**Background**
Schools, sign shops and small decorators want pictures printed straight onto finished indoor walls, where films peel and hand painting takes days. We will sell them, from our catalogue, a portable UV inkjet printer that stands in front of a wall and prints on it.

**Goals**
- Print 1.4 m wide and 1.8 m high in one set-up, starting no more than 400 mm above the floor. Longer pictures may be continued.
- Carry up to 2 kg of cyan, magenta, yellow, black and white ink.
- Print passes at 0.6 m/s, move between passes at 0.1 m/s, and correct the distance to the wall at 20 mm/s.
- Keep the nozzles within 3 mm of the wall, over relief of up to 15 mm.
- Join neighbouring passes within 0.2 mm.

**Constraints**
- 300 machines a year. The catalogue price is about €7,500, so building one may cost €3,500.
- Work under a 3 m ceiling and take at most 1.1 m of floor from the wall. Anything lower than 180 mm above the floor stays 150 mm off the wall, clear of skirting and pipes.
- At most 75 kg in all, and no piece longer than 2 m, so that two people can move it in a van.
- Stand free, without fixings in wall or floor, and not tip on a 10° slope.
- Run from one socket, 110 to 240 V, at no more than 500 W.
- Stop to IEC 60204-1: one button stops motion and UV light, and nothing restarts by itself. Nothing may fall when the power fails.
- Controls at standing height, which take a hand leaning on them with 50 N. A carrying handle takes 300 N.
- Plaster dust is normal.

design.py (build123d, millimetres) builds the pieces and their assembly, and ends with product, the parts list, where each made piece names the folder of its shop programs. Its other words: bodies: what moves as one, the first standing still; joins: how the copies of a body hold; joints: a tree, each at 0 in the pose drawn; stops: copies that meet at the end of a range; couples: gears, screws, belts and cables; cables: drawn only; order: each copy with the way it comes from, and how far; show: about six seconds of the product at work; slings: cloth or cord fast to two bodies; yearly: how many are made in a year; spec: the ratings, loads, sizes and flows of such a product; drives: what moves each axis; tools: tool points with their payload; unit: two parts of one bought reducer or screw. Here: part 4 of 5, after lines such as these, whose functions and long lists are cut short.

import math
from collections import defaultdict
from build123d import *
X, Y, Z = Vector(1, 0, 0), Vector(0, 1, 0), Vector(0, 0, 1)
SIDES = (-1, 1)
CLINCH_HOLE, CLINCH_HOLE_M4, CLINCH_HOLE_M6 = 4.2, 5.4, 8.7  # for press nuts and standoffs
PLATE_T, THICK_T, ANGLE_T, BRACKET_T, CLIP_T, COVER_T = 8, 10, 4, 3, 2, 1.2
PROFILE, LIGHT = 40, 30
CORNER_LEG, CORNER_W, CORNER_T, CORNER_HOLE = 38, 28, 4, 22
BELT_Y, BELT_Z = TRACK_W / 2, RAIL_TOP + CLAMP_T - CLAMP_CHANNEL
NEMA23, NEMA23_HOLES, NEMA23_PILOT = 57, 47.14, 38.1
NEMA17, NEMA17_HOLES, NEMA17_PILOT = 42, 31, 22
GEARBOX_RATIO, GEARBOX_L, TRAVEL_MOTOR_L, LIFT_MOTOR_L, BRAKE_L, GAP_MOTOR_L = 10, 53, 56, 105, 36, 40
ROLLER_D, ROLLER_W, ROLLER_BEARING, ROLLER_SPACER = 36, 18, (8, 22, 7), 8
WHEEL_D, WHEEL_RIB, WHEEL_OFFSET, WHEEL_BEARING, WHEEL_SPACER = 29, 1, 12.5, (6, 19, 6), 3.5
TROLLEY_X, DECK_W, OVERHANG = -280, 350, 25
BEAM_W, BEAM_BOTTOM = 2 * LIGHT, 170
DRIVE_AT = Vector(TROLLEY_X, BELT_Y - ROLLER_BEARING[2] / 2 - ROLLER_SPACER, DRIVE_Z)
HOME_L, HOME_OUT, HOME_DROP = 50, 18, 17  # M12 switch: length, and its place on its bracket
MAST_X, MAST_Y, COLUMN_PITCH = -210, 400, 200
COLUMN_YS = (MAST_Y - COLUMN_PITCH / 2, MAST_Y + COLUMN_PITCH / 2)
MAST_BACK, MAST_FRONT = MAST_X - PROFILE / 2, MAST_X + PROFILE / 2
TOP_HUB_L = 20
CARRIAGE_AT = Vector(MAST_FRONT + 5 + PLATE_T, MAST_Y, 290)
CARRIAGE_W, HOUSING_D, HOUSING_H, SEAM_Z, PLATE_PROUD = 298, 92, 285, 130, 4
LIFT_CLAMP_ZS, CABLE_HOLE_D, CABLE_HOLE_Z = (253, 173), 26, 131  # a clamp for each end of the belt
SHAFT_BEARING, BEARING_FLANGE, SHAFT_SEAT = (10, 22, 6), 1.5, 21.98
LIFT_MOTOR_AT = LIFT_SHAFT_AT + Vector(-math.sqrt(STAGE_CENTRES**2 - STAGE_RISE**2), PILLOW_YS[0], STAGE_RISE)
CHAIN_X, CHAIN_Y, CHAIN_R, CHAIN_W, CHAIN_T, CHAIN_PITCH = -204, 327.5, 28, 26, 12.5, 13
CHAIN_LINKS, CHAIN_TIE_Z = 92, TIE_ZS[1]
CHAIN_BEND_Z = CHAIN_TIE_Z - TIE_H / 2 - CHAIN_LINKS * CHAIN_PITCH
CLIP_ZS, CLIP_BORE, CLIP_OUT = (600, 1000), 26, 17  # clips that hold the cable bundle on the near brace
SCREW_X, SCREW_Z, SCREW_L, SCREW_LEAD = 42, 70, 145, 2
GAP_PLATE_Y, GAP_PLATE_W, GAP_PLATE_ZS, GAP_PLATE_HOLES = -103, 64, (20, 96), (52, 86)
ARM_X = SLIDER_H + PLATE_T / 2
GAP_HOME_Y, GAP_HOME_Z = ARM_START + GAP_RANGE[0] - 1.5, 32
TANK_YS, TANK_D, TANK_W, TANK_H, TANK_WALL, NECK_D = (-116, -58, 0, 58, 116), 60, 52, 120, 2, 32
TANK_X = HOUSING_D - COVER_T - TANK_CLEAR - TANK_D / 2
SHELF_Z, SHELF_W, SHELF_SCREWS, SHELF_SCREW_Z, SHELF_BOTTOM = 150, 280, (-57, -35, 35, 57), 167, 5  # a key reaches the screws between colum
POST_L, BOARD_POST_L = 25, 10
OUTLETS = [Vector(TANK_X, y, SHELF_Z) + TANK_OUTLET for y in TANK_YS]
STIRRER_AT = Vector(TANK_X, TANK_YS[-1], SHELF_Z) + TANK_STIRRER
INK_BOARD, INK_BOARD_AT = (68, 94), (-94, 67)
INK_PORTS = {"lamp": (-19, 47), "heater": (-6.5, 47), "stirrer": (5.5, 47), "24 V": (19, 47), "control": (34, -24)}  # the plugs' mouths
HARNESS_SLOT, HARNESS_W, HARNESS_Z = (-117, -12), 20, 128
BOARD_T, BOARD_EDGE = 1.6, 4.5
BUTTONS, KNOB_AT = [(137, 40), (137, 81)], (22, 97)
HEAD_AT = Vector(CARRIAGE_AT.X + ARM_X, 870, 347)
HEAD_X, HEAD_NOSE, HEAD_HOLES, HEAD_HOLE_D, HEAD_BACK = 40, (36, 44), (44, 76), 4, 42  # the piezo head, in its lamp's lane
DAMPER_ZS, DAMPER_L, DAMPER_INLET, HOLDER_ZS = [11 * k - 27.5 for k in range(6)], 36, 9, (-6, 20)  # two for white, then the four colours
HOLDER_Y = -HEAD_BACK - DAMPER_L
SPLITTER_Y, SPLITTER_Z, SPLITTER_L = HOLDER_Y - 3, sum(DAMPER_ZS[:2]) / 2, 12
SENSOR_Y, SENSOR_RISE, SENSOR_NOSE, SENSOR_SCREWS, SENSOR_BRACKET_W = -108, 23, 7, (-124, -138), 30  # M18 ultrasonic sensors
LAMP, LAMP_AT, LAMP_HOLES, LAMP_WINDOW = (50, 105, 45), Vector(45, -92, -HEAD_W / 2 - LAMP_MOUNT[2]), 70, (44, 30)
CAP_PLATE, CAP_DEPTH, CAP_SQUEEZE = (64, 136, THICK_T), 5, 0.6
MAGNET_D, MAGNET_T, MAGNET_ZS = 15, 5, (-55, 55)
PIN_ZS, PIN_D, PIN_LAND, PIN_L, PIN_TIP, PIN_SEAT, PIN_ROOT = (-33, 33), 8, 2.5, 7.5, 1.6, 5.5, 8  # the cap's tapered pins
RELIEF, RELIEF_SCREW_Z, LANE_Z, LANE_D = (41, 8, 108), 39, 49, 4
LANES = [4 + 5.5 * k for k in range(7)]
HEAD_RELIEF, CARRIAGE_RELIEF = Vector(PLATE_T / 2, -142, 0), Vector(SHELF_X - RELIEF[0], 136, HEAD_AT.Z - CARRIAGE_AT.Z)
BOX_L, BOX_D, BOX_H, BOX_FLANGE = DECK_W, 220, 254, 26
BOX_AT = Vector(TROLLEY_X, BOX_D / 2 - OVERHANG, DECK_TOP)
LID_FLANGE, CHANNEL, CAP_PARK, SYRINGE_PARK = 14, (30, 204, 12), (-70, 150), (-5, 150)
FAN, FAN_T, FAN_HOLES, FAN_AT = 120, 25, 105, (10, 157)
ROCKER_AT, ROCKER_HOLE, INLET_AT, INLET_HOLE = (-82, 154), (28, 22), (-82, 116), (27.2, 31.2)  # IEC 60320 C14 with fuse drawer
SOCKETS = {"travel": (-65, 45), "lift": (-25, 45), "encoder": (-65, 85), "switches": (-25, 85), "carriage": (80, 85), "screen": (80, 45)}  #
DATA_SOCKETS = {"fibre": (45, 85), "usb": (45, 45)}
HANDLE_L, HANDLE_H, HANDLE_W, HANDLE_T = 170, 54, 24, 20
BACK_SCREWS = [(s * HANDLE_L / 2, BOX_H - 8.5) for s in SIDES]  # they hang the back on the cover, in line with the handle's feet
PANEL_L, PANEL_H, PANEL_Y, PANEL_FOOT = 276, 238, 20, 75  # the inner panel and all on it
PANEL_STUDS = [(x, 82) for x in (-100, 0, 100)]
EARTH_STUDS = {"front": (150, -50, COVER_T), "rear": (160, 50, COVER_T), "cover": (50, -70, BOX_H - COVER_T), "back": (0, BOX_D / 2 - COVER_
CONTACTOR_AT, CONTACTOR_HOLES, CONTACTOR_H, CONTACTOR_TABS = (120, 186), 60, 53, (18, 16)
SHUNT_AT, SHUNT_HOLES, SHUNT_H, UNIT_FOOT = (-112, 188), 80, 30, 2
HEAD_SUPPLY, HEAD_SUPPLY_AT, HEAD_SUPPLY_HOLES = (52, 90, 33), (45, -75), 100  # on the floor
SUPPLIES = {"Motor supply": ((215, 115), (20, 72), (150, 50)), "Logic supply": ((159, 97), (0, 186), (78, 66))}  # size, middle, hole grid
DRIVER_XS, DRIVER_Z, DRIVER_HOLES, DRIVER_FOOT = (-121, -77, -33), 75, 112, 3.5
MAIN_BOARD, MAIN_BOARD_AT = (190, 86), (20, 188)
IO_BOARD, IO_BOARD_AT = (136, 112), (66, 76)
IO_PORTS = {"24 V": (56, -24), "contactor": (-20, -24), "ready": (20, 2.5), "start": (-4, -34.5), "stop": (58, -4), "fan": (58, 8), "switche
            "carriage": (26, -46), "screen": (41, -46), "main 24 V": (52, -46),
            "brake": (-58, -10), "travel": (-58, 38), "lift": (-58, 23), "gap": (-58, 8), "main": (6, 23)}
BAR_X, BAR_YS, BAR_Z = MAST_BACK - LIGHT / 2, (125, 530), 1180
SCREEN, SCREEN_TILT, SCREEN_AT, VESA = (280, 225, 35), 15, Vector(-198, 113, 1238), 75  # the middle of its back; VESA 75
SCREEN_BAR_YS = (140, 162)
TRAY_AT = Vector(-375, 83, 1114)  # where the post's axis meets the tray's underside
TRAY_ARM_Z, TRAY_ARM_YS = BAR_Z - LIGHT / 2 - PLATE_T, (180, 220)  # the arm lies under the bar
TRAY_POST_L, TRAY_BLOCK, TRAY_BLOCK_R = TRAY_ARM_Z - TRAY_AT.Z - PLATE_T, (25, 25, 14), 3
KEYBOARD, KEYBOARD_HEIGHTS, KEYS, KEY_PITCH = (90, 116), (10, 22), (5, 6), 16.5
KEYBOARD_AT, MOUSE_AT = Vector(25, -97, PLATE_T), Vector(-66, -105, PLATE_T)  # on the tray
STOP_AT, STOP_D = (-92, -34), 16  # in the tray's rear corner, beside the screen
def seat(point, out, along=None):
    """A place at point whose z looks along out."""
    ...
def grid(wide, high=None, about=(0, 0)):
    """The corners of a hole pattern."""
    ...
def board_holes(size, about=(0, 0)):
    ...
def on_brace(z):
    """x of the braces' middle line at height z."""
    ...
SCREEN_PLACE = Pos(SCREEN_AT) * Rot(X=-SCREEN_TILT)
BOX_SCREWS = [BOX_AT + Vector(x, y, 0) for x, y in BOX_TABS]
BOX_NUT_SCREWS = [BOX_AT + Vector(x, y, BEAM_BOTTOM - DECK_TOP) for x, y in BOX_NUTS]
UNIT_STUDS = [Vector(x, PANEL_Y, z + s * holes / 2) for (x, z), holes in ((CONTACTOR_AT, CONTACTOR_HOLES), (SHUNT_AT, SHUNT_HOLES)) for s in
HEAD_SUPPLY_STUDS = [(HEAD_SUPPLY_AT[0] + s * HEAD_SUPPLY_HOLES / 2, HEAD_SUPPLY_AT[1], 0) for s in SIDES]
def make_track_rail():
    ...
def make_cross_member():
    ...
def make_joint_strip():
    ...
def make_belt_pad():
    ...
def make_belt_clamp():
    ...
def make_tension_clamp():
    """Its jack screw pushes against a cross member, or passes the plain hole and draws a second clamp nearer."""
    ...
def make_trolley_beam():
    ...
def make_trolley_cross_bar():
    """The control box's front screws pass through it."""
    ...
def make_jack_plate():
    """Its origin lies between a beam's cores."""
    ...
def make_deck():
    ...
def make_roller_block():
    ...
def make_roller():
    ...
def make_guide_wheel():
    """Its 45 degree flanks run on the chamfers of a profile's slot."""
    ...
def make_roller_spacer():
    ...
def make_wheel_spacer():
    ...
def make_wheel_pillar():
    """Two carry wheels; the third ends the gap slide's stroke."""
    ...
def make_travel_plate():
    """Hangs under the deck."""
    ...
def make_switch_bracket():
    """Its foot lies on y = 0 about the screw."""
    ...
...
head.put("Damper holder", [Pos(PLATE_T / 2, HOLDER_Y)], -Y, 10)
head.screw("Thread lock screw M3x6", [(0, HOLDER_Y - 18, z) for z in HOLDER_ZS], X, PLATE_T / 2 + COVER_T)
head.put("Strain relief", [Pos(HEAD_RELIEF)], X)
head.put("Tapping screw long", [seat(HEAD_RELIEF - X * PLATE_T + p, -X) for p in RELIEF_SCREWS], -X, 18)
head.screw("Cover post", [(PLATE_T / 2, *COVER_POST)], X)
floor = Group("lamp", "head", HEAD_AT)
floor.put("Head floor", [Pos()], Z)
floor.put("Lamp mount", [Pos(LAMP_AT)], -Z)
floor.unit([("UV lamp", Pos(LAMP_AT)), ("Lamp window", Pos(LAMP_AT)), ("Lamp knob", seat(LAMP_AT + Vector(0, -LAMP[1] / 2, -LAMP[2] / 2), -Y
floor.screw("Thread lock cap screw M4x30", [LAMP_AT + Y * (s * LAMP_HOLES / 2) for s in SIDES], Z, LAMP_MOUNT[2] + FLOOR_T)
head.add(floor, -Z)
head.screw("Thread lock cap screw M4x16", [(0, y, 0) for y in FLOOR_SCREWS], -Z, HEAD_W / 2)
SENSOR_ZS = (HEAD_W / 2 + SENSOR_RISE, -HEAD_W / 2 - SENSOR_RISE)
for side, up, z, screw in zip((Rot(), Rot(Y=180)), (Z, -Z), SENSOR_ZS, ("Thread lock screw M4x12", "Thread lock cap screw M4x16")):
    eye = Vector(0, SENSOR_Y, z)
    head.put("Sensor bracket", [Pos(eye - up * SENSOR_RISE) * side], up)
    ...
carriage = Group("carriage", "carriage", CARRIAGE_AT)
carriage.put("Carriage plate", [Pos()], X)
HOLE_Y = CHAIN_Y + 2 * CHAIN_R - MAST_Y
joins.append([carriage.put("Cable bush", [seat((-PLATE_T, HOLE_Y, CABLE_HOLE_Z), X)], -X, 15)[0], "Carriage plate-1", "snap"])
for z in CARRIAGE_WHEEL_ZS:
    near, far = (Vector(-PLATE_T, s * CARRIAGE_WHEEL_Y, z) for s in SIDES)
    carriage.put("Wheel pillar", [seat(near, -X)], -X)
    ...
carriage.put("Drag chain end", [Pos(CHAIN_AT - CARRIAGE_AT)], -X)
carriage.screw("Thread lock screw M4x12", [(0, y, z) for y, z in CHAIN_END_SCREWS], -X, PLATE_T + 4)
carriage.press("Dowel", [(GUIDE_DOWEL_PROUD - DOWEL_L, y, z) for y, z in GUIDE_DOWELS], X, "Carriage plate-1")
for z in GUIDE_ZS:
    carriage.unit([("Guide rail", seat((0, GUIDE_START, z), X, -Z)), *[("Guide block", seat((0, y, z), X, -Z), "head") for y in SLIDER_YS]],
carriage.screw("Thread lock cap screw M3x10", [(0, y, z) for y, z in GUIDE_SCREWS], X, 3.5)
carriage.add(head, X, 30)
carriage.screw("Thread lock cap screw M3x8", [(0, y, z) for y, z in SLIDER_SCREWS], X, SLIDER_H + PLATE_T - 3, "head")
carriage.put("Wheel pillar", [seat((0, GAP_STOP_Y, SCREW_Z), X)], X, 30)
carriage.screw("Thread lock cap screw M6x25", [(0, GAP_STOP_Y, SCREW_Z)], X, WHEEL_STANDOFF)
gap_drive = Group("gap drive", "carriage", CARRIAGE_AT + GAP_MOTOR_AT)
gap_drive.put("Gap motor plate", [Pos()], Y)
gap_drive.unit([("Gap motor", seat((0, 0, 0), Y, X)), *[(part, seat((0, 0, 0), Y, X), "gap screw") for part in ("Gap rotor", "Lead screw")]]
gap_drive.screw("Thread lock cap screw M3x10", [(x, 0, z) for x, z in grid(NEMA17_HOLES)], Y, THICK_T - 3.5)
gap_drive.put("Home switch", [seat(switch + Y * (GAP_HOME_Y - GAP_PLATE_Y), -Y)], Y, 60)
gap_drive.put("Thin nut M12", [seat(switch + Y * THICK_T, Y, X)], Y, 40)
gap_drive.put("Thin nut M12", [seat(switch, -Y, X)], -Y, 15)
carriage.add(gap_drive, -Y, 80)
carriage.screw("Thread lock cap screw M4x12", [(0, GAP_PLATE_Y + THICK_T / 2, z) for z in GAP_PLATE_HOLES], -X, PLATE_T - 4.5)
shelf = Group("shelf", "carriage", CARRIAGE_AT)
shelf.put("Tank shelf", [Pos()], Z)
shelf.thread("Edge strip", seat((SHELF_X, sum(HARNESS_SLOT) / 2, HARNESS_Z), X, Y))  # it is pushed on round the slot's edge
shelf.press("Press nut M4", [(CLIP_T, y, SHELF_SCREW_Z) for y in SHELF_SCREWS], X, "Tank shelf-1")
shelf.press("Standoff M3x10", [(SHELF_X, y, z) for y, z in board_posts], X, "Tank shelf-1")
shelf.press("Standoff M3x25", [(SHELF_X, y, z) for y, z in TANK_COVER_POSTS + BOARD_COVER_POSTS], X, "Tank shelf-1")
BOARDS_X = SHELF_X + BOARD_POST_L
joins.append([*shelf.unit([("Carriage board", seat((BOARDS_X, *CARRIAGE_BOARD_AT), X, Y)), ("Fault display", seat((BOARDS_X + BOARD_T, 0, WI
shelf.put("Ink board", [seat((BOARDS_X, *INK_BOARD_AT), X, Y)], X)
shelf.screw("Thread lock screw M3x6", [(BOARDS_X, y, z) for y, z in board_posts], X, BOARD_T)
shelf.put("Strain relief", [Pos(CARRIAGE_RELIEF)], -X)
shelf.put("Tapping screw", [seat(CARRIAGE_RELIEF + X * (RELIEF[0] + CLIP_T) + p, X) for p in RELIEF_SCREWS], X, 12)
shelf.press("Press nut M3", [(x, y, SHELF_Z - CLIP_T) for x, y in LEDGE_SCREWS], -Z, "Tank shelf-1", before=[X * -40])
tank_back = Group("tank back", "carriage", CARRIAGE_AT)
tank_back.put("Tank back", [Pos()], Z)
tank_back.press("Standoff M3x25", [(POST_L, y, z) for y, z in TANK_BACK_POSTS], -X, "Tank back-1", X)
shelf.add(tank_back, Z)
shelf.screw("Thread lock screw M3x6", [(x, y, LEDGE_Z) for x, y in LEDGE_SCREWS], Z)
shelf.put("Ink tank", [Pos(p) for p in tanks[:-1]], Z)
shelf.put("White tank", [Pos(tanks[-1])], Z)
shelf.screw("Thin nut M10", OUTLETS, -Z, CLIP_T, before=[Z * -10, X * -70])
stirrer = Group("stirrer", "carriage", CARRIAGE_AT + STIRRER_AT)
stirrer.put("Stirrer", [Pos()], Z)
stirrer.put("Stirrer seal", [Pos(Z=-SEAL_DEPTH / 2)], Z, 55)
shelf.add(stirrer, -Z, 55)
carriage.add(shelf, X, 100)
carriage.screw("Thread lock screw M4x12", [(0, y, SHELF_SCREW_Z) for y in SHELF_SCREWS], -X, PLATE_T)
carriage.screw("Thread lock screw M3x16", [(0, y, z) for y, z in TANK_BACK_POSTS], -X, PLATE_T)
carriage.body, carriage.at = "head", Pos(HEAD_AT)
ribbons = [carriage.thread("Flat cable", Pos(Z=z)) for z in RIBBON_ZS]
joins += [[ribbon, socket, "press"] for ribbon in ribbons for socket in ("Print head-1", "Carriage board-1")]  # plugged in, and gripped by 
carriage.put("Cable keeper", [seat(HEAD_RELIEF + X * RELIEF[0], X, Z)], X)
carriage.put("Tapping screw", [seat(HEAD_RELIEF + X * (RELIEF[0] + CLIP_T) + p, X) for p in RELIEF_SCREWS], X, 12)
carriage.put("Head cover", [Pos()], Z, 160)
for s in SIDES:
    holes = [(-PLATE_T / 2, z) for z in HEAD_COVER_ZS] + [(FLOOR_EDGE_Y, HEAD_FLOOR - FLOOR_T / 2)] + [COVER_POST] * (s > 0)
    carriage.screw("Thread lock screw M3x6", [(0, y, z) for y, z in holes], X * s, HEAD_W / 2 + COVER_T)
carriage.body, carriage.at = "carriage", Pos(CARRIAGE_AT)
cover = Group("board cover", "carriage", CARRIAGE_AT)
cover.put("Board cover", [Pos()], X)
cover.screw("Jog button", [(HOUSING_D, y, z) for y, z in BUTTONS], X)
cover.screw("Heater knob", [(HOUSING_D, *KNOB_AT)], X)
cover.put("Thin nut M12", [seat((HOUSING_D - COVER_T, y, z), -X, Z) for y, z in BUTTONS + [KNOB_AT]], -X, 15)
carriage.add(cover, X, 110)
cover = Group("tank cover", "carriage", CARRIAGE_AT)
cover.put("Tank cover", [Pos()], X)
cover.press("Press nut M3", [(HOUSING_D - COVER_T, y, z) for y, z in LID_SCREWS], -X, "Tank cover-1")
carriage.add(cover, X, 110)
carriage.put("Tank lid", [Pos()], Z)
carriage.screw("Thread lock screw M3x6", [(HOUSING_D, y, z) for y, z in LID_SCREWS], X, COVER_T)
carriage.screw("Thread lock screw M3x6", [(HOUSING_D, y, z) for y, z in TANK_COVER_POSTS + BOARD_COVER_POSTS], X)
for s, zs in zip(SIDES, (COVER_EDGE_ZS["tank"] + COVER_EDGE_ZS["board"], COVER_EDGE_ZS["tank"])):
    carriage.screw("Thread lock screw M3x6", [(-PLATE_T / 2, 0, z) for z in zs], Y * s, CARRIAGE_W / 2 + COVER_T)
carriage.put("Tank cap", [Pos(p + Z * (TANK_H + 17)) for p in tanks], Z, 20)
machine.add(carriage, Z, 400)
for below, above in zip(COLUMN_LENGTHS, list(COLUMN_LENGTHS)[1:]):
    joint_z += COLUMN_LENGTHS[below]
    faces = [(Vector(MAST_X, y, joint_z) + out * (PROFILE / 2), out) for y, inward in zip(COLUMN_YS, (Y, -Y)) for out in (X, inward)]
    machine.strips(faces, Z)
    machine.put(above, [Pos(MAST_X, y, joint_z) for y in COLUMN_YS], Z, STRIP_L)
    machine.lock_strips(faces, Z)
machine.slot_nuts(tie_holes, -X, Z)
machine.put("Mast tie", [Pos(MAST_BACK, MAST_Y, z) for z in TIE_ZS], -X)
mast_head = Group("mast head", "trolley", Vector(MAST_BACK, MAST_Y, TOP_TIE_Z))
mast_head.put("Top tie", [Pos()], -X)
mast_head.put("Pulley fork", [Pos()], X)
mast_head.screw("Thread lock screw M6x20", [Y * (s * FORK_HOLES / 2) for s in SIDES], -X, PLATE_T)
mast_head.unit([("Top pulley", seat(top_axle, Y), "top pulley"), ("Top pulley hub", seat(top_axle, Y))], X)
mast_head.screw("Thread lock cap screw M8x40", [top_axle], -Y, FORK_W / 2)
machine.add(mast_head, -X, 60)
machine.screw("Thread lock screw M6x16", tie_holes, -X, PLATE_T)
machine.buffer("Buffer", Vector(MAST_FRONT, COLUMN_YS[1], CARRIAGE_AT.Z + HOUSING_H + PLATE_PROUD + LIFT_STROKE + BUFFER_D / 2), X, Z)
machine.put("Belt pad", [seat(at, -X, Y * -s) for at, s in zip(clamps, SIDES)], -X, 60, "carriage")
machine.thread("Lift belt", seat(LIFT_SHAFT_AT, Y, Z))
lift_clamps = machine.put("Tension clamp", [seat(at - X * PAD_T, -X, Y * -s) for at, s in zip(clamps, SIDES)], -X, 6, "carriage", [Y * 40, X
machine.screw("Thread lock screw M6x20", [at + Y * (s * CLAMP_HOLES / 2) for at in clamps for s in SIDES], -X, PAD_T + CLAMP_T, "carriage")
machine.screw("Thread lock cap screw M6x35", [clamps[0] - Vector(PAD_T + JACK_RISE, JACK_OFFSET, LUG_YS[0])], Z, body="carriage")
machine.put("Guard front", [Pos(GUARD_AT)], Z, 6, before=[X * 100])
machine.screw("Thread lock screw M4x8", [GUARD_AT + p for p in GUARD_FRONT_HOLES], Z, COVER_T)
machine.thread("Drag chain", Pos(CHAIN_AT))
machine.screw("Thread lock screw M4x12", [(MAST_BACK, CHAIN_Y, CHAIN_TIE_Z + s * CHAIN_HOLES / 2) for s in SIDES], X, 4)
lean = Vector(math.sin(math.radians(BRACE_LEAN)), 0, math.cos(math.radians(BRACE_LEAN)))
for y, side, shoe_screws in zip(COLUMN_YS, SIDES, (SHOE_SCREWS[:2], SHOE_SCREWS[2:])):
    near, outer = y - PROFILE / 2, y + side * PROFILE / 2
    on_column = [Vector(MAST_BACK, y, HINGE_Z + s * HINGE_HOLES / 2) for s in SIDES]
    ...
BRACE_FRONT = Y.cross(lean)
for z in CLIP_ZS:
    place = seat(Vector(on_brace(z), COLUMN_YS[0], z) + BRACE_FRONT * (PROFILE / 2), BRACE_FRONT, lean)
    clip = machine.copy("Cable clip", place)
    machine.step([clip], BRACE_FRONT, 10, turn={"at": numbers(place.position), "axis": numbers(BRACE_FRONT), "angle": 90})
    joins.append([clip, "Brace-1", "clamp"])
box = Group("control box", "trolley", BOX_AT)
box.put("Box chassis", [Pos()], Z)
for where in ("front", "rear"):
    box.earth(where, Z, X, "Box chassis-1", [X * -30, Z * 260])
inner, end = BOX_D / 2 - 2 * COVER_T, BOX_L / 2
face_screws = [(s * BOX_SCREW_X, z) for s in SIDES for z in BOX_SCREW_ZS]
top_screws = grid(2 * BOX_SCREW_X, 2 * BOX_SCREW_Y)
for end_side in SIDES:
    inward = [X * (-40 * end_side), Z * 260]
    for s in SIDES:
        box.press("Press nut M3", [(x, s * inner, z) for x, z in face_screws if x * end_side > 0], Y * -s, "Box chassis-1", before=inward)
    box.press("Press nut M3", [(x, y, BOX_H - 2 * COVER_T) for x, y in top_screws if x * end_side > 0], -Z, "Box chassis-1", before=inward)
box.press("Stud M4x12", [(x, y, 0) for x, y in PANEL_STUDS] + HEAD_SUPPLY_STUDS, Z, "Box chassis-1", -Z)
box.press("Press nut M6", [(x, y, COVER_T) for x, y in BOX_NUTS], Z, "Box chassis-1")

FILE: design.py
box.put("Head supply", [seat((*HEAD_SUPPLY_AT, COVER_T), Z, Y)], Z)
box.screw("Lock nut M4", HEAD_SUPPLY_STUDS, Z, COVER_T + UNIT_FOOT)
fan_at, fan_screws = Vector(end, *FAN_AT), [Vector(end, y, z) for y, z in grid(FAN_HOLES, about=FAN_AT)]
box.unit([(part, seat(fan_at - X * COVER_T, -X, Y)) for part in ("Fan", "Fan impeller")], -X)
box.put("Fan guard", [seat(fan_at, X, Y)], X)
box.screw("Thread lock screw M4x35", fan_screws, X, 1.8)
box.screw("Nut M4", fan_screws, -X, COVER_T + FAN_T)
joins.append([box.unit([(part, seat((end, *ROCKER_AT), X, Y)) for part in ("Mains switch", "Rocker")], X)[0], "Box chassis-1", "snap"])
joins.append([box.put("Mains inlet", [seat((end, *INLET_AT), X, Y)], X)[0], "Box chassis-1", "snap"])
sockets, data_sockets = ([Vector(-end, y, z) for y, z in kind.values()] for kind in (SOCKETS, DATA_SOCKETS))
box.screw("Socket", sockets, -X)
box.screw("Data socket", data_sockets, -X)
box.screw("Thin nut M16", sockets + data_sockets, X, COVER_T, before=[X * 40, Z * 240])
panel = Group("inner panel", "trolley", BOX_AT)
panel.put("Inner panel", [Pos()], Z)
posts = board_holes(MAIN_BOARD, MAIN_BOARD_AT) + board_holes(IO_BOARD, IO_BOARD_AT)
panel.press("Standoff M3x10", [(x, PANEL_Y + BRACKET_T, z) for x, z in posts], -Y, "Inner panel-1")
driver_studs = [Vector(x, PANEL_Y, DRIVER_Z + s * DRIVER_HOLES / 2) for x in DRIVER_XS for s in SIDES]
panel.press("Stud M4x12", [p + Y * BRACKET_T for p in driver_studs], -Y, "Inner panel-1", Y)
panel.press("Stud M4x12", UNIT_STUDS, Y, "Inner panel-1", -Y)
for piece, (x, z) in (("Contactor", CONTACTOR_AT), ("Shunt regulator", SHUNT_AT)):
    panel.put(piece, [seat((x, PANEL_Y + BRACKET_T, z), Y, -X)], Y)
panel.screw("Lock nut M4", UNIT_STUDS, Y, BRACKET_T + UNIT_FOOT)
for piece, (_, (x, z), holes) in SUPPLIES.items():
    panel.put(piece, [seat((x, PANEL_Y + BRACKET_T, z), Y, -X)], Y)
    panel.screw("Thread lock screw M4x6", [(a, PANEL_Y, b) for a, b in grid(*holes, (x, z))], -Y)
panel.put("Stepper driver", [seat((x, PANEL_Y, DRIVER_Z), -Y, X) for x in DRIVER_XS], -Y)
panel.screw("Lock nut M4", driver_studs, -Y, DRIVER_FOOT)
BOARDS_Y = PANEL_Y + BRACKET_T - BOARD_POST_L
for piece, (x, z) in (("Main board", MAIN_BOARD_AT), ("IO board", IO_BOARD_AT)):
    panel.put(piece, [seat((x, BOARDS_Y, z), -Y, X)], -Y)
panel.screw("Thread lock screw M3x6", [(x, BOARDS_Y, z) for x, z in posts], -Y, BOARD_T)
box.add(panel, Z, 260)
box.screw("Lock nut M4", [(x, y, COVER_T) for x, y in PANEL_STUDS], Z, BRACKET_T)
back = Group("box back", "trolley", BOX_AT)
back.put("Box back", [Pos()], Y)
back.earth("back", -Y, -X, "Box back-1")
back.press("Press nut M3", [(x, BOX_D / 2 - COVER_T, z) for x, z in BACK_SCREWS], -Y, "Box back-1")
box.add(back, Y, 20)
box.screw("Thread lock screw M3x6", [(x, BOX_D / 2, z) for x, z in face_screws], Y)
lid = Group("box cover", "trolley", BOX_AT)
lid.put("Box cover", [Pos()], Z)
handle_feet = [(s * HANDLE_L / 2, 0, BOX_H - COVER_T) for s in SIDES]
joins += [[channel, "Box cover-1", "weld"] for channel in lid.put("Handle channel", [Pos(p) for p in handle_feet], -Z)]
lid.earth("cover", -Z, X, "Box cover-1")
lid.put("Handle", [Pos(Z=BOX_H)], Z)
lid.screw("Heavy washer M6", handle_feet, -Z, COVER_T)
lid.screw("Thread lock screw M6x16", handle_feet, -Z, COVER_T + 3)
box.add(lid, Z, 260)
box.screw("Thread lock screw M3x6", [(x, -BOX_D / 2, z) for x, z in face_screws], -Y)
box.screw("Thread lock screw M3x6", [(x, y, BOX_H) for x, y in top_screws], Z)
box.screw("Thread lock screw M3x6", [(x, BOX_D / 2, z) for x, z in BACK_SCREWS], Y, COVER_T)
machine.add(box, -Y, 60)
machine.screw("Thread lock screw M6x16", BOX_SCREWS, Z, COVER_T)
machine.screw("Heavy washer M6", BOX_NUT_SCREWS, -Z)
machine.screw("Thread lock cap screw M6x50", BOX_NUT_SCREWS, -Z, 3)
machine.at = Pos(BOX_AT)
machine.screw("Plug", sockets, -X, 2)
machine.screw("Data plug", data_sockets, -X, 2)
capping = Group("capping unit", "trolley", Pos(BOX_AT) * seat((CAP_PARK[0], BOX_D / 2, CAP_PARK[1]), Y, X))
capping.put("Capping plate", [Pos()], Z)
magnets = capping.put("Magnet", [Pos(0, z, 0) for z in MAGNET_ZS], -Z, 10)
joins += [[part, "Capping plate-1", "glue"] for part in magnets + capping.put("Cap rubber", [Pos()], -Z, 10)]
capping.press("Cap pin", [(0, z, 0) for z in PIN_ZS], -Z, "Capping plate-1")
capping.put("Cap port", [Pos(Z=CAP_PLATE[2])], Z, 10)
joins += [[magnet, "Box back-1", "magnet"] for magnet in magnets]
machine.add(capping, Y, 15)
parked = Pos(SYRINGE_PARK[0], BOX_D / 2 + 14, SYRINGE_PARK[1])
joins.append([machine.put("Syringe clip", [parked], Y, 10)[0], "Box back-1", "glue"])
joins.append([machine.put("Syringe", [parked], Z, 100)[0], "Syringe clip-1", "clamp"])
machine.at = Location()

# Screen and tray
machine.put("Screen bar", [seat((BAR_X, BAR_YS[0], BAR_Z), Y, X)], -X, 20)
for y in COLUMN_YS:
    machine.corner(Vector(MAST_BACK, y, BAR_Z + LIGHT / 2), -X, Z, (Y, Z), (LIGHT, PROFILE), (LIGHT / 2, CORNER_HOLE), Y if y > MAST_Y else -Y)
bar_side = BAR_X - LIGHT / 2
screen = Group("screen", "trolley", SCREEN_PLACE)
joins.append([*screen.unit([("Touchscreen", Pos()), ("Screen glass", Pos())], -Y), "glue"])
screen.put("Screen bracket", [Pos()], Y)
screen.screw("Thread lock screw M4x8", [(x, 0, z) for x, z in grid(VESA)], Y, BRACKET_T)
screen_screws = [(bar_side, y, BAR_Z) for y in SCREEN_BAR_YS]
machine.slot_nuts(screen_screws, -X, Y, LIGHT)
machine.add(screen, -Y, 80)
machine.screw("Thread lock screw M6x10", screen_screws, -X, BRACKET_T)
tray = Group("tray", "trolley", TRAY_AT)
tray.put("Tray post", [Pos(Z=PLATE_T)], Z)
tray.put("Tray arm", [Pos(Z=PLATE_T + TRAY_POST_L)], Z)
tray.screw("Thread lock screw M8x20", [Z * (PLATE_T + TRAY_POST_L)], Z, PLATE_T)
tray.put("Tray", [Pos()], -Z)
tray.put("Tray block", [Pos()], -Z)
tray.screw("Thread lock cap screw M8x30", [(0, 0, 0)], -Z, TRAY_BLOCK[2] - 8.5)
tray.put("Stop button", [seat((*STOP_AT, PLATE_T), Z)], Z)
tray.put("Thin nut M16", [seat((*STOP_AT, 0), -Z, X)], -Z, 30)
arm_screws = [(BAR_X, y, BAR_Z - LIGHT / 2) for y in TRAY_ARM_YS]
machine.slot_nuts(arm_screws, -Z, Y, LIGHT)
machine.add(tray, -Z, 100)
machine.screw("Thread lock screw M6x16", arm_screws, -Z, PLATE_T)
for piece, place in (("Mouse", Pos(MOUSE_AT) * Rot(Z=90)), ("Keyboard", Pos(KEYBOARD_AT))):
    joins.append([machine.put(piece, [Pos(TRAY_AT) * place], Z, 20)[0], "Tray-1", "rests"])


# Supply rails
#   Mains 110-240 V, 6.3 A fuse in the inlet: two-pole switch, logic supply, head supply, and through the contactor the motor supply.
#   Earth: inlet to the chassis' front stud and on to the cover; rear stud to the logic and motor supplies and the back. The head supply is double insulated.
#   Motors' 42 V, 8.3 A from the motor supply: the three drivers, and the shunt regulator, which takes what the descending carriage feeds back. It doesn't leave the box.
#   Head's 42 V, limited to 1.5 A by the head supply: the carriage board alone, by plug "carriage".
#   24 V, 6.5 A from the logic supply, all through the IO board's fuses: 4 A and the stop relay to the ink board, 2 A to screen and main board, 1 A to brake, contactor, fan and switches.
# Drives and inputs
#   Travel motor 3 A: first driver, plug "travel". Lift motor 5 A: second driver, plug "lift"; its encoder: the same driver, plug "encoder".
#   That driver repeats the encoder's 120 counts a millimetre to the main board, which times the drops by them.
#   Lift brake 0.25 A: IO board, plug "lift"; it opens only while stop relay, lift driver and main board all allow it.
#   Gap motor 1.5 A: third driver, plug "carriage" and the drag chain, whose cables are made for bends of five diameters.
#   Travel and lift home switches: IO board, plug "switches". Gap home switch, ultrasonic sensors and level floats: carriage board.
#   Fan: IO board. Stop button: IO board, plug "screen"; its contact is normally closed, so a pulled plug stops the machine too. The stop button drops the relay and the contactor, takes the step inputs' supply from all three drivers, puts out the lamp and closes the brake.
#   The relay holds itself: once the button is released, nothing runs until Start on the screen closes the main board's contact.
#   Lamp, head heater with its thermistor, and stirrer: ink board. Head: two flat cables from the carriage board, which has its data by the fibre.
#   No two GX16 plugs have the same number of pins. The cables of one plug are drawn without their common sheath
cables = []
RUBBER, BROWN, BLUE, EARTH, RED, GREY, VIOLET = "black rubber", "#6a3a1a plastic", "#1e50c0 plastic", "#70b020 plastic", "#c0281e plastic", "#909090 plastic", "#7a40b0 plastic"


def runner(body, origin):
    return lambda *corners: [(body, origin + Vector(corner)) for corner in corners]


on_trolley, in_box, on_carriage, on_head = runner("trolley", Vector()), runner("trolley", BOX_AT), runner("carriage", CARRIAGE_AT), runner("head", HEAD_AT)


def rounded(corners, radius):
    """A way along straight runs between corners, each corner rounded as far as its legs allow."""
    on, points = zip(*corners)
    ways = [(b - a).normalized() for a, b in zip(points, points[1:])]
    share = [0, *[math.tan(math.radians(a.get_angle(b)) / 2) for a, b in zip(ways, ways[1:])], 0]
    room = [(b - a).length / max(share[k] + share[k + 1], 1e-6) for k, (a, b) in enumerate(zip(points, points[1:]))]
    through = [(on[0], points[0], ways[0])]
    for k in range(1, len(ways)):
        back = share[k] * min(radius, room[k - 1], room[k])
        through += [(on[k], points[k] - ways[k - 1] * back, ways[k - 1]), (on[k], points[k] + ways[k] * back, ways[k])]
    through.append((on[-1], points[-1], ways[-1]))
    through = [stop for stop, after in zip(through, through[1:]) if (stop[1] - after[1]).length > 1] + through[-1:]
    return [[body, numbers(point), numbers(way)] for body, point, way in through]


def lead(d, finish, *runs, radius=None):
    cables.append({"d": d, "finish": finish, "through": rounded([corner for run in runs for corner in run], radius or 6 * d)})


def falling(point, sense):
    """The corners at which a lead that runs along y turns down into its slack loop."""
    corner = Vector(point) + Y * (11 * sense)
    return [corner, corner + Vector(0, 7 * sense, -26)]


def slack_lead(inside, lane, side, on_the_head):
    """From inside the carriage through a lane on the upper or lower side of its strain relief, and by a hanging loop to the head."""
    mouth = CARRIAGE_RELIEF + Vector(LANES[lane], RELIEF[1] / 2, side * LANE_Z)
    through = rounded(on_carriage(*inside, *falling(mouth, 1)), 14) + rounded(on_head(*on_the_head[::-1]), 14)
    cables.append({"d": LANE_D, "finish": RUBBER, "through": through})


def out_of_the_head(lane):
    """Through an upper lane of the head's strain relief."""
    middle = HEAD_RELIEF + Vector(LANES[lane], 0, LANE_Z)
    return [middle + Y * 16, *falling(middle - Y * (RELIEF[1] / 2), -1)]


def terminal(supply, k, out):
    """The k-th screw of a supply, and a corner behind it."""
    size, (x, z), _ = SUPPLIES[supply]
    return [(x + size[0] / 2 - 8, y, z - 30 + 10 * k) for y in (PANEL_Y + BRACKET_T + 20, out)]


def io_plug(port, out):
    x, z = (a + b for a, b in zip(IO_PORTS[port], IO_BOARD_AT))
    return [(x, BOARDS_Y - BOARD_T, z), (x, out, z)]


def driver_plug(k, z, out):
    return [(DRIVER_XS[k] + 8, y, z) for y in (PANEL_Y - 75.5, out)]

def contactor_tab(side, row, out):
    """Rows: live, neutral, coil."""
    x, z = CONTACTOR_AT[0] + side * CONTACTOR_TABS[0] / 2, CONTACTOR_AT[1] + (row - 1) * CONTACTOR_TABS[1]
    return [(x, y, z) for y in (PANEL_Y + BRACKET_T + CONTACTOR_H, out)]


def head_supply_screw(end, k, z):
    """Mains at its +x end, 42 V at the other."""
    return [(HEAD_SUPPLY_AT[0] + end * 38, HEAD_SUPPLY_AT[1] - 18 + 9 * k, high) for high in (COVER_T + HEAD_SUPPLY[2], z)]


def earth_lug(where, out, way):
    return [Vector(EARTH_STUDS[where]) + out * 3.6 + way * run for run in (16, 30)]


def socket_pins(name, to):
    return [(x, *{**SOCKETS, **DATA_SOCKETS}[name]) for x in (12 - BOX_L / 2, to)]


def plug_tail(name, out):
    return in_box(*[(-BOX_L / 2 - 38 - x, *{**SOCKETS, **DATA_SOCKETS}[name]) for x in (0, out)])


def ink_plug(port):
    return Vector(BOARDS_X + BOARD_T + 4, INK_BOARD_AT[0] + INK_PORTS[port][0], INK_BOARD_AT[1] + INK_PORTS[port][1])


def into_ink_board(port, z=HARNESS_Z + 3):
    """Through the apron's slot and down into a plug."""
    mouth = ink_plug(port)
    return [(mouth.X, mouth.Y, z), mouth]


# In the control box
for finish, s, k in ((BROWN, -1, 0), (BLUE, 1, 1)):
    y = ROCKER_AT[0] + s * 5.5
    lead(2.5, finish, in_box((147, INLET_AT[0] + s * 7, INLET_AT[1]), (134, INLET_AT[0] + s * 7, INLET_AT[1]), (134, y, ROCKER_AT[1] - 5), (149, y, ROCKER_AT[1] - 5)))
    z = terminal("Motor supply", k, 0)[0][2]
    lead(2.5, finish, in_box((149, y, ROCKER_AT[1] + 5), (122, y, ROCKER_AT[1] + 5), (122, y, z), (163, -50, z), (163, 98 + 4 * k, z), *terminal("Logic supply", k, 98 + 4 * k)[::-1]))
    lead(2.5, finish, in_box((149, y, ROCKER_AT[1] + 5), (116, y, ROCKER_AT[1] + 5), (116, y, 66 - 6 * k), *head_supply_screw(1, k, 66 - 6 * k)[::-1]))
    lead(2.5, finish, in_box(*terminal("Logic supply", k, 90), *contactor_tab(-1, k, 90)[::-1]))
    lead(2.5, finish, in_box(*contactor_tab(1, k, 88 + 4 * k), *terminal("Motor supply", k, 88 + 4 * k)[::-1]))
lead(2.5, EARTH, in_box((147, *INLET_AT), (138, *INLET_AT), (138, INLET_AT[0], 90), (112, -62, 28), *earth_lug("front", Z, -X)[::-1]))
lead(2.5, EARTH, in_box(*earth_lug("front", Z, -X), (106, -62, 24), (106, -101, 130), (0, -101, 130), (0, -101, 225), *earth_lug("cover", -Z, -X)[::-1]))
lead(2.5, EARTH, in_box(*earth_lug("rear", Z, -X), (130, 68, 14), *terminal("Motor supply", 2, 68)[::-1]))
lead(2.5, EARTH, in_box(*terminal("Motor supply", 2, 62), *terminal("Logic supply", 2, 62)[::-1]))
lead(2.5, EARTH, in_box(*earth_lug("rear", Z, -X), (124, 64, 12), (60, 70, 14), (-20, 84, 50), (60, 96, 80), *earth_lug("back", -Y, X)[::-1]))
lead(4, RED, in_box(*head_supply_screw(-1, 0, 75), (-154, -92, 75), (-154, 44, 66), *socket_pins("carriage", -140)[::-1]))
lead(4, RED, in_box(*terminal("Motor supply", 6, 72), (SHUNT_AT[0], 72, SHUNT_AT[1] - 26), (SHUNT_AT[0], PANEL_Y + BRACKET_T + SHUNT_H, SHUNT_AT[1] - 26)))
lead(4, RED, in_box(*terminal("Logic supply", 4, 84), (143.5, 84, 196), (143.5, -22, 196), *io_plug("24 V", -22)[::-1]))
lead(2.5, RUBBER, in_box(*io_plug("contactor", -36), (143.5, -36, 206), (143.5, 92, 206), *contactor_tab(1, 2, 92)[::-1]))
lead(2.5, GREY, in_box(*io_plug("ready", -90), *driver_plug(1, 100, -90)[::-1]))
lead(4, RED, in_box(*io_plug("screen", -26), (152, -26, 18), (152, 102, 18), (-115, 102, 18), *socket_pins("screen", -115)[::-1]))
lead(3.5, RED, in_box(*io_plug("main 24 V", -44), (94, -44, 206), (94, 3.4, 206)))
lead(2.5, GREY, in_box(*io_plug("start", -32), (24, -32, 152), (24, 0.4, 152)))
lead(3, GREY, in_box(*driver_plug(1, 93, -97), (-12, -90, 152), (-12, 0.4, 152)))  # encoder counts
lead(4, GREY, in_box(*io_plug("main", -25), (60, -25, 152), (60, 0.4, 152)))
lead(3, RUBBER, in_box(*io_plug("stop", -32), (149, -32, 26), (149, 99, 26), (-120, 99, 26), *socket_pins("screen", -120)[::-1]))
lead(2.5, RUBBER, in_box((148.8, FAN_AT[0] - 52, FAN_AT[1] - 42), (134, FAN_AT[0] - 52, FAN_AT[1] - 42), *io_plug("fan", -26)[::-1]))
for k, axis in enumerate(("travel", "lift", "gap")):
    lead(4, RED, in_box(*terminal("Motor supply", 4, 74 + 5 * k), (154, 74 + 5 * k, 88 - 5 * k), (154, -40, 88 - 5 * k), (60, -84 + 6 * k, 40), *driver_plug(k, 40, -84 + 6 * k)[::-1]))
    lead(3, GREY, in_box(*io_plug(axis, -84 + 6 * k), *driver_plug(k, 118 - 6 * k, -84 + 6 * k)[::-1]))
lead(4, RUBBER, in_box(*driver_plug(0, 48, -96), (-149, -96, 45), *socket_pins("travel", -149)[::-1]))
lead(4, RUBBER, in_box(*driver_plug(1, 56, -102), (-144, -102, 58), (-144, -60, 58), *socket_pins("lift", -144)[::-1]))
lead(4, GREY, in_box(*driver_plug(1, 85, -96), (-149, -96, 85), *socket_pins("encoder", -149)[::-1]))
lead(4, RUBBER, in_box(*driver_plug(2, 66, -96), (-148, -90, 68), (-148, 50, 68), *socket_pins("carriage", -148)[::-1]))
lead(3, RUBBER, in_box(*io_plug("brake", -64), (-8, -64, 138), (-152, -40, 138), *socket_pins("lift", -152)[::-1]))
lead(3, GREY, in_box(*io_plug("switches", -25), (100, -25, 140), (-146, -25, 140), *socket_pins("switches", -146)[::-1]))
lead(4, RED, in_box(*io_plug("carriage", -18), (146, -18, 22), (146, 96, 22), (-125, 96, 22), *socket_pins("carriage", -125)[::-1]))
for name, finish, z, x in (("fibre", "#f09a1a plastic", 173, -146), ("usb", VIOLET, 204, -151)):
    lead(3, finish, in_box((-75, 6, z), (x, 6, z), (x, 45, z - 40), *socket_pins(name, x)[::-1]))

# On the trolley
lift_motor = lambda x, y, z=0: LIFT_MOTOR_AT + Vector(x, y, z)
travel_end = DRIVE_AT - Y * (THICK_T + GEARBOX_L + TRAVEL_MOTOR_L - 8)
lead(6, RUBBER, plug_tail("travel", 26), on_trolley((-519, travel_end.Y - 50, 158), (-390, travel_end.Y, 158), travel_end - X * 60, travel_end - X * (NEMA23 / 2)))
lead(6, RUBBER, plug_tail("lift", 34), on_trolley((-490, 390, 225), (-400, 390, 225), lift_motor(-55, LIFT_MOTOR_L - 10), lift_motor(-NEMA23 / 2, LIFT_MOTOR_L - 10)))
lead(4, RUBBER, plug_tail("lift", 42), on_trolley((-497, 398, 228), (-404, 398, 228), lift_motor(-55, LIFT_MOTOR_L + 22), lift_motor(-28, LIFT_MOTOR_L + 22)))
lead(5, RUBBER, plug_tail("encoder", 50), on_trolley((-504, 406, 232), (-408, 406, 232), lift_motor(-60, LIFT_MOTOR_L + BRAKE_L + 10), lift_motor(-27, LIFT_MOTOR_L + BRAKE_L + 10)))
travel_tail = Vector(TROLLEY_X - DECK_W / 2 - HOME_OUT, BELT_Y, BEAM_BOTTOM + LIGHT / 2 - TRAVEL_HOME_REACH + HOME_L + 5)
lift_tail = LIFT_HOME_AT + Vector(-31.5, -HOME_OUT, 0)
lead(4, RUBBER, plug_tail("switches", 30), on_trolley((-523, 200, 270), travel_tail + Z * 60, travel_tail))
lead(4, RUBBER, plug_tail("switches", 36), on_trolley((-490, 380, 236), (-400, 380, 240), (-372, 430, 290), lift_tail - X * 70, lift_tail))


def up_the_brace(name, x, y):
    """From a plug round the back of the box and up through the clips on the near brace, at (x, y) in the bundle."""
    beside = lambda z, off: (on_brace(z) + off + x, COLUMN_YS[0] + y, z)
    clipped = lambda z: [Vector(beside(z, 0)) + BRACE_FRONT * (PROFILE / 2 + CLIP_OUT) + lean * run for run in (-30, 30)]
    start = plug_tail(name, 24)
    return start + on_trolley((start[1][1].X, 232 + y, 300 + x), (-372 + x, 240 + y, 330), beside(440, 36), *clipped(CLIP_ZS[0]), beside(800, 46), *clipped(CLIP_ZS[1]), beside(1080, 44))


def through_the_chain(name, x, y, lane):
    """On over the tie, down the drag chain and through the carriage plate; lane: x in the chain."""
    top, rise = CHAIN_TIE_Z + 75 + lane, CHAIN_Y + 2 * CHAIN_R
    return (up_the_brace(name, x, y) + on_trolley((-280 + x, COLUMN_YS[0] + y, BAR_Z), (-272 - lane, CHAIN_Y, 1400), (-272 - lane, CHAIN_Y, top), (CHAIN_X + lane, CHAIN_Y, top),
                                                  (CHAIN_X + lane, CHAIN_Y, CHAIN_BEND_Z - CHAIN_R), (CHAIN_X + lane, rise, CHAIN_BEND_Z - CHAIN_R))
            + on_carriage(*[(CHAIN_X + lane - CARRIAGE_AT.X, HOLE_Y, CABLE_HOLE_Z - z) for z in (22, lane)]))


BOARD_BLOCK = Vector(BOARDS_X + 8, -42, 101)
to_block = lambda y: [(BOARD_BLOCK.X, BOARD_BLOCK.Y + y, HARNESS_Z), BOARD_BLOCK + Y * y]
lead(5, RUBBER, through_the_chain("carriage", -3, -3, -7), on_carriage((20, HOLE_Y, CABLE_HOLE_Z + 7), (ink_plug("24 V").X, HOLE_Y - 4, HARNESS_Z + 3), *into_ink_board("24 V")), radius=CHAIN_R)
lead(5, RUBBER, through_the_chain("carriage", 3, -3, -1.7), on_carriage((34, HOLE_Y, CABLE_HOLE_Z + 1.7), (34, -90, 126), (34, GAP_PLATE_Y - 32, 126), (34, GAP_PLATE_Y - 32, SCREW_Z + NEMA17 / 2)), radius=CHAIN_R)
lead(4, RUBBER, through_the_chain("carriage", -3, 3, 3.2), on_carriage((20, HOLE_Y, CABLE_HOLE_Z - 3.2), *to_block(7)), radius=CHAIN_R)
lead(3, RUBBER, through_the_chain("fibre", 3, 3, 7.2), on_carriage((20, HOLE_Y, CABLE_HOLE_Z - 7.2), *to_block(2)), radius=CHAIN_R)
on_screen = lambda *corners: on_trolley(*[(SCREEN_PLACE * Pos(corner)).position for corner in corners])
lead(5, RUBBER, up_the_brace("screen", 0, -8), on_trolley((-286, 280, 1143)), on_screen((-85, 40, -87), (-85, 0, -87)))
lead(4, VIOLET, up_the_brace("usb", 7, -7), on_trolley((-278, 280, 1143)), on_screen((-76, 40, -87), (-76, 0, -87)))
stop_tail = TRAY_AT + Vector(*STOP_AT, PLATE_T - 28)
lead(3, RUBBER, up_the_brace("screen", -7, -7), on_trolley((-305, 250, 1080), stop_tail - Z * 34, stop_tail))
on_tray, screen_side = runner("trolley", TRAY_AT), 15 - SCREEN[0] / 2
mouse_nose, keyboard_back = MOUSE_AT + Vector(0, 50, 8), KEYBOARD_AT + Vector(-35, KEYBOARD[1] / 2, 14)
lead(2, RUBBER, on_tray(mouse_nose, mouse_nose + Vector(0, 22, 2), (-34, -6, 90)), on_screen((screen_side - 25, -12, -28), (screen_side, -12, -28)), radius=50)
lead(2, RUBBER, on_tray(keyboard_back, keyboard_back + Y * 14, (-4, -16, 90)), on_screen((screen_side - 22, -12, -36), (screen_side, -12, -36)))

# In the carriage
gap_tail = Vector(ARM_X, GAP_HOME_Y - HOME_L - 5, GAP_HOME_Z)
lead(3, RUBBER, on_carriage(gap_tail, gap_tail - Y * 13, (ARM_X - 4, gap_tail.Y - 13, 126.5), (ARM_X, -45, 126.5), *to_block(-3)))
lead(3, RUBBER, on_carriage(STIRRER_AT - Vector(0, 9, 10), (STIRRER_AT.X, -10, 144), (STIRRER_AT.X - 6, ink_plug("stirrer").Y, 138), *into_ink_board("stirrer")))
lead(4, GREY, on_carriage(ink_plug("control"), ink_plug("control") + Y * 19))
for y, z in BUTTONS + [KNOB_AT]:
    back = Vector(HOUSING_D - (12 if y > 100 else 9), y, z)
    lead(1.5, RUBBER, on_carriage(back, back - X * 5, (back.X - 5, y - 5, z + 6), (BOARDS_X + 5, y - 16, z + 6)) if y > 100 else on_carriage(back, (BOARDS_X + BOARD_T, y, z)))
for y in TANK_YS:
    x = TANK_X + TANK_D / 2 - 5
    lead(1.5, RUBBER, on_carriage((x, y, SHELF_Z), (x, y, SHELF_Z - 6), (x, BOARD_BLOCK.Y - 7, SHELF_Z - 6), *to_block(-7)))  # level float

# To the head: each loop is at least 20 longer than the widest span of the gap slide
lane_x, UPPER, LOWER = [CARRIAGE_RELIEF.X + x for x in LANES], CARRIAGE_RELIEF.Z + LANE_Z, CARRIAGE_RELIEF.Z - LANE_Z
lamp_back, sensor_tails = LAMP_AT + Vector(-16, -LAMP[1] / 2, 10 - LAMP[2]), [Vector(0, SENSOR_Y - 86, z) for z in SENSOR_ZS]
slack_lead([*into_ink_board("lamp")[::-1], (38, -98, 124), (38, 4, 120), (lane_x[5], 48, 120), (lane_x[5], 48, LOWER)], 5, -1, [lamp_back, *falling(lamp_back - Y * 6, -1)])
slack_lead([*to_block(6)[::-1], (44, -36, 126), (44, 2, 126), (lane_x[4], 46, 126), (lane_x[4], 46, LOWER)], 4, -1, [sensor_tails[1], *falling(sensor_tails[1] - Y * 2, -1)])
slack_lead([*to_block(-2)[::-1], (lane_x[6] - 2, -44, 126), (lane_x[6], -12, 126), (lane_x[6], 20, UPPER)], 6, 1, [sensor_tails[0], sensor_tails[0] - Y * 16, (10, -214, 74), (11, -220, 50)])
heater = Vector(HEAD_X - 24.5, -32, 18)
slack_lead([*into_ink_board("heater")[::-1], (lane_x[0], -88, 120), (lane_x[0], -50, UPPER)], 0, 1, [heater, heater - Y * 14, (HEAD_RELIEF.X + LANES[0], -68, LANE_Z), *out_of_the_head(0)[1:]])

# Ink tubes; each is pushed over a barb at both ends, and is drawn to the barbs' tips
barbs = [Vector(HEAD_X + DAMPER_INLET, HOLDER_Y - 9, z) for z in DAMPER_ZS[:1:-1]] + [Vector(HEAD_X + DAMPER_INLET, SPLITTER_Y - SPLITTER_L - 8, SPLITTER_Z)]
for lane, (outlet, barb) in enumerate(zip(OUTLETS, barbs), 1):
    x, y = outlet.X, outlet.Y
    into_lane = [(x, y, UPPER), (lane_x[lane], y + 24, UPPER)] if y < TANK_YS[-1] else [(lane_x[lane], y, UPPER)]
    slack_lead([outlet - Z * 18, *into_lane], lane, 1, [barb, barb - Y * 13, *out_of_the_head(lane)])

def copies(piece, part):
    return [place * part for place in places[piece]]


if __name__ == "__main__":
    assembly = Compound(children=[
        *copies("Track rail", make_track_rail()),  # Track rail
        *copies("Cross member", make_cross_member()),  # Cross member
        *copies("Foot column", make_foot_column()),  # Foot column
        *copies("Lower column", make_lower_column()),  # Lower column
        *copies("Upper column", make_upper_column()),  # Upper column
        *copies("Top column", make_top_column()),  # Top column
        *copies("Brace", make_brace()),  # Brace
        *copies("Trolley beam", make_trolley_beam()),  # Trolley beam
        *copies("Trolley cross bar", make_trolley_cross_bar()),  # Trolley cross bar
        *copies("Foot block", make_foot_block()),  # Foot block
        *copies("Foot cheek", make_foot_cheek()),  # Foot cheek
        *copies("Screen bar", make_screen_bar()),  # Screen bar
        *copies("Tray arm", make_tray_arm()),  # Tray arm
        *copies("Tray post", make_tray_post()),  # Tray post
        *copies("Tray block", make_tray_block()),  # Tray block
        *copies("Joint strip", make_joint_strip()),  # Joint strip
        *copies("Switch bracket", make_switch_bracket()),  # Switch bracket
        *copies("Sensor bracket", make_sensor_bracket()),  # Sensor bracket
        *copies("Damper holder", make_damper_holder()),  # Damper holder
        *copies("Drive guard", make_drive_guard()),  # Drive guard
        *copies("Guard front", make_guard_front()),  # Guard front
        *copies("Screen bracket", make_screen_bracket()),  # Screen bracket
        *copies("Tray", make_tray()),  # Tray
        *copies("Belt pad", make_belt_pad()),  # Belt pad
        *copies("Belt clamp", make_belt_clamp()),  # Belt clamp
        *copies("Tension clamp", make_tension_clamp()),  # Tension clamp
        *copies("Jack plate", make_jack_plate()),  # Jack plate
        *copies("Deck", make_deck()),  # Deck
        *copies("Travel plate", make_travel_plate()),  # Travel plate
        *copies("Bearing block", make_bearing_block()),  # Bearing block
        *copies("Lift motor plate", make_lift_motor_plate()),  # Lift motor plate
        *copies("Carriage plate", make_carriage_plate()),  # Carriage plate
        *copies("Gap motor plate", make_gap_motor_plate()),  # Gap motor plate
        *copies("Head arm", make_head_arm()),  # Head arm
        *copies("Nut block", make_nut_block()),  # Nut block
        *copies("Head plate", make_head_plate()),  # Head plate
        *copies("Head floor", make_head_floor()),  # Head floor
        *copies("Lamp mount", make_lamp_mount()),  # Lamp mount
        *copies("Skew eccentric", make_skew_eccentric()),  # Skew eccentric
        *copies("Strain relief", make_strain_relief()),  # Strain relief
        *copies("Cable keeper", make_cable_keeper()),  # Cable keeper
        *copies("Roller block", make_roller_block()),  # Roller block
        *copies("Mast tie", make_mast_tie()),  # Mast tie
        *copies("Top tie", make_top_tie()),  # Top tie
        *copies("Pulley fork", make_pulley_fork()),  # Pulley fork
        *copies("Capping plate", make_capping_plate()),  # Capping plate
        *copies("Cap pin", make_cap_pin()),  # Cap pin
        *copies("Roller", make_roller()),  # Roller
        *copies("Guide wheel", make_guide_wheel()),  # Guide wheel
        *copies("Roller spacer", make_roller_spacer()),  # Roller spacer
        *copies("Wheel spacer", make_wheel_spacer()),  # Wheel spacer
        *copies("Wheel pillar", make_wheel_pillar()),  # Wheel pillar
        *copies("Eccentric bush", make_eccentric_bush()),  # Eccentric bush
        *copies("Lift shaft", make_lift_shaft()),  # Lift shaft
        *copies("Hinge plate", make_hinge_plate()),  # Hinge plate
        *copies("Brace shoe", make_brace_shoe()),  # Brace shoe
        *copies("Inner panel", make_inner_panel()),  # Inner panel
        *copies("Tank shelf", make_tank_shelf()),  # Tank shelf
        *copies("IO board", make_io_board()),  # IO board
        *copies("Ink board", make_ink_board()),  # Ink board
        *copies("Box chassis", make_box_chassis()),  # Box chassis
        *copies("Box cover", make_box_cover()),  # Box cover
        *copies("Handle channel", make_handle_channel()),  # Handle channel
        *copies("Box back", make_box_back()),  # Box back
        *copies("Tank cover", make_tank_cover()),  # Tank cover
        *copies("Tank lid", make_tank_lid()),  # Tank lid
        *copies("Board cover", make_board_cover()),  # Board cover
        *copies("Tank back", make_tank_back()),  # Tank back
        *copies("Head cover", make_head_cover()),  # Head cover
        *copies("Slot nut", make_slot_nut()),  # Slot nut
        *copies("Corner bracket", make_corner_bracket()),  # Corner bracket
        *copies("Castor plate", make_castor_plate()),  # Castor plate
        *copies("Castor fork", make_castor_fork()),  # Castor fork
        *copies("Castor wheel", make_castor_wheel()),  # Castor wheel
        *copies("Levelling foot", make_levelling_foot()),  # Levelling foot
        *copies("Buffer", make_buffer()),  # Buffer
        *copies("Buffer core", make_buffer_core()),  # Buffer core
        *copies("Cable clip", make_cable_clip()),  # Cable clip
        *copies("Cable bush", make_cable_bush()),  # Cable bush
        *copies("Edge strip", make_edge_strip()),  # Edge strip
        *copies("Home switch", make_home_switch()),  # Home switch
        *copies("Drive pulley", make_drive_pulley()),  # Drive pulley
        *copies("Gearbox pulley", make_gearbox_pulley()),  # Gearbox pulley
        *copies("Top pulley", make_top_pulley()),  # Top pulley
        *copies("Motor pulley", make_motor_pulley()),  # Motor pulley
        *copies("Large pulley", make_large_pulley()),  # Large pulley
        *copies("Track belt", make_track_belt()),  # Track belt
        *copies("Track belt loop", make_track_belt_loop()),  # Track belt loop
        *copies("Lift belt", make_lift_belt()),  # Lift belt
        *copies("Stage belt", make_stage_belt()),  # Stage belt
        *copies("Travel motor", make_travel_motor()),  # Travel motor
        *copies("Travel rotor", make_travel_rotor()),  # Travel rotor
        *copies("Travel gearbox", make_travel_gearbox()),  # Travel gearbox
        *copies("Travel output", make_travel_output()),  # Travel output
        *copies("Lift motor", make_lift_motor()),  # Lift motor
        *copies("Lift rotor", make_lift_rotor()),  # Lift rotor
        *copies("Lift brake", make_lift_brake()),  # Lift brake
        *copies("Lift encoder", make_lift_encoder()),  # Lift encoder
        *copies("Gap motor", make_gap_motor()),  # Gap motor
        *copies("Gap rotor", make_gap_rotor()),  # Gap rotor
        *copies("Lead screw", make_lead_screw()),  # Lead screw
        *copies("Lead nut", make_lead_nut()),  # Lead nut
        *copies("Guide rail", make_guide_rail()),  # Guide rail
        *copies("Guide block", make_guide_block()),  # Guide block
        *copies("Drag chain", make_drag_chain()),  # Drag chain
        *copies("Tank cap", make_tank_cap()),  # Tank cap
        *copies("Stirrer", make_stirrer()),  # Stirrer
        *copies("Print head", make_print_head()),  # Print head
        *copies("Head heater", make_head_heater()),  # Head heater
        *copies("Damper", make_damper()),  # Damper
        *copies("Ink splitter", make_ink_splitter()),  # Ink splitter
        *copies("Flat cable", make_flat_cable()),  # Flat cable
        *copies("UV lamp", make_uv_lamp()),  # UV lamp
        *copies("Lamp window", make_lamp_window()),  # Lamp window
        *copies("Lamp knob", make_lamp_knob()),  # Lamp knob
        *copies("Cap rubber", make_cap_rubber()),  # Cap rubber
        *copies("Cap port", make_cap_port()),  # Cap port
        *copies("Syringe", make_syringe()),  # Syringe
        *copies("Syringe clip", make_syringe_clip()),  # Syringe clip
        *copies("Carriage board", make_carriage_board()),  # Carriage board
        *copies("Fault display", make_fault_display()),  # Fault display
        *copies("Main board", make_main_board()),  # Main board
        *copies("Contactor", make_contactor()),  # Contactor
        *copies("Shunt regulator", make_shunt_regulator()),  # Shunt regulator
        *copies("Fan", make_fan()),  # Fan
        *copies("Fan impeller", make_fan_impeller()),  # Fan impeller
        *copies("Fan guard", make_fan_guard()),  # Fan guard
        *copies("Rocker", make_rocker()),  # Rocker
        *copies("Mains inlet", make_mains_inlet()),  # Mains inlet
        *copies("Socket", make_socket()),  # Socket
        *copies("Handle", make_handle()),  # Handle
        *copies("Screen glass", make_screen_glass()),  # Screen glass
        *copies("Mouse", make_mouse()),  # Mouse
        *copies("Keyboard", make_keyboard()),  # Keyboard
        *copies("Lower stop", make_buffer()),  # Lower stop
        *copies("Lower stop core", make_buffer_core()),  # Lower stop core
        *copies("Top pulley hub", make_ring(8, 12, -TOP_HUB_L / 2, TOP_HUB_L / 2)),  # Top pulley hub
        *copies("Drag chain end", make_chain_end()),  # Drag chain end
        *copies("Ink tank", make_tank()),  # Ink tank
        *copies("White tank", make_tank(stirred=True)),  # White tank
        *copies("Ultrasonic sensor", make_sensor()),  # Ultrasonic sensor
        *copies("Sensor plug", make_plug(12, 26)),  # Sensor plug
        *copies("Plug", make_plug(16, 36)),  # Plug
        *copies("Jog button", make_button(12, 4, 12)),  # Jog button
        *copies("Heater knob", make_button(12, 9, 9)),  # Heater knob
        *copies("Stop button", make_button(STOP_D, 5, 28)),  # Stop button
        *copies("Motor supply", make_supply(*SUPPLIES["Motor supply"][::2])),  # Motor supply
        *copies("Logic supply", make_supply(*SUPPLIES["Logic supply"][::2])),  # Logic supply
        *copies("Head supply", make_flanged_unit(*HEAD_SUPPLY, HEAD_SUPPLY_HOLES)),  # Head supply
        *copies("Stepper driver", make_driver()),  # Stepper driver
        *copies("Mains switch", make_rocker_switch()),  # Mains switch
        *copies("Touchscreen", make_screen()),  # Touchscreen
        *copies("Inner ring 608", make_inner_ring(ROLLER_BEARING)),  # Inner ring 608
        *copies("Outer ring 608", make_outer_ring(ROLLER_BEARING)),  # Outer ring 608
        *copies("Inner ring 626", make_inner_ring(WHEEL_BEARING)),  # Inner ring 626
        *copies("Outer ring 626", make_outer_ring(WHEEL_BEARING)),  # Outer ring 626
        *copies("Wheel shim", make_ring(6.1, 10, 0, WHEEL_RIB)),  # Wheel shim
        *copies("Inner ring F6900", make_inner_ring(SHAFT_BEARING)),  # Inner ring F6900
        *copies("Outer ring F6900", make_flanged_ring()),  # Outer ring F6900
        *copies("Nut M4", make_nut(4, 7, 3.2)),  # Nut M4
        *copies("Lock nut M6", make_nut(6, 10, 5.2, 1.8)),  # Lock nut M6
        *copies("Thin nut M10", make_nut(10, 14, 4)),  # Thin nut M10
        *copies("Thin nut M12", make_nut(12, 17, 4)),  # Thin nut M12
        *copies("Thin nut M16", make_nut(16, 19, 3)),  # Thin nut M16
        *copies("Thin nut M18", make_nut(18, 24, 4)),  # Thin nut M18
        *copies("Heavy washer M6", make_ring(6.4, 17, 0, 3)),  # Heavy washer M6
        *copies("Earth lock washer", make_ring(4.3, 8, 0, 0.8)),  # Earth lock washer
        *copies("Earth lug", make_earth_lug()),  # Earth lug
        *copies("Earth stud", make_earth_stud()),  # Earth stud
        *copies("Lock nut M4", make_nut(4, 7, 3.2, 1.8)),  # Lock nut M4
        *copies("Press nut M3", make_press_nut(3, CLINCH_HOLE, 6.3, 1.5)),  # Press nut M3
        *copies("Press nut M4", make_press_nut(4, CLINCH_HOLE_M4, 7.9, 2)),  # Press nut M4
        *copies("Press nut M6", make_press_nut(6, CLINCH_HOLE_M6, 11, 4)),  # Press nut M6
        *copies("Data socket", make_socket()),  # Data socket
        *copies("Data plug", make_plug(16, 36)),  # Data plug
        *copies("Standoff M3x10", make_ring(3, CLINCH_HOLE, 0, BOARD_POST_L)),  # Standoff M3x10
        *copies("Standoff M3x25", make_ring(3, CLINCH_HOLE, 0, POST_L)),  # Standoff M3x25
        *copies("Stud M4x12", make_rod(4, 12)),  # Stud M4x12
        *copies("Stirrer seal", make_o_ring(10, 1.5)),  # Stirrer seal
        *copies("Magnet", make_rod(MAGNET_D, MAGNET_T)),  # Magnet
        *copies("Dowel", make_dowel()),  # Dowel
        *copies("Cover post", make_cover_post()),  # Cover post
        *copies("Tapping screw", make_tapping_screw(9.5)),  # Tapping screw
        *copies("Tapping screw long", make_tapping_screw(16)),  # Tapping screw long
        *copies("Set screw M6x10", make_screw("ISO4026", 6, 10)),  # Set screw M6x10
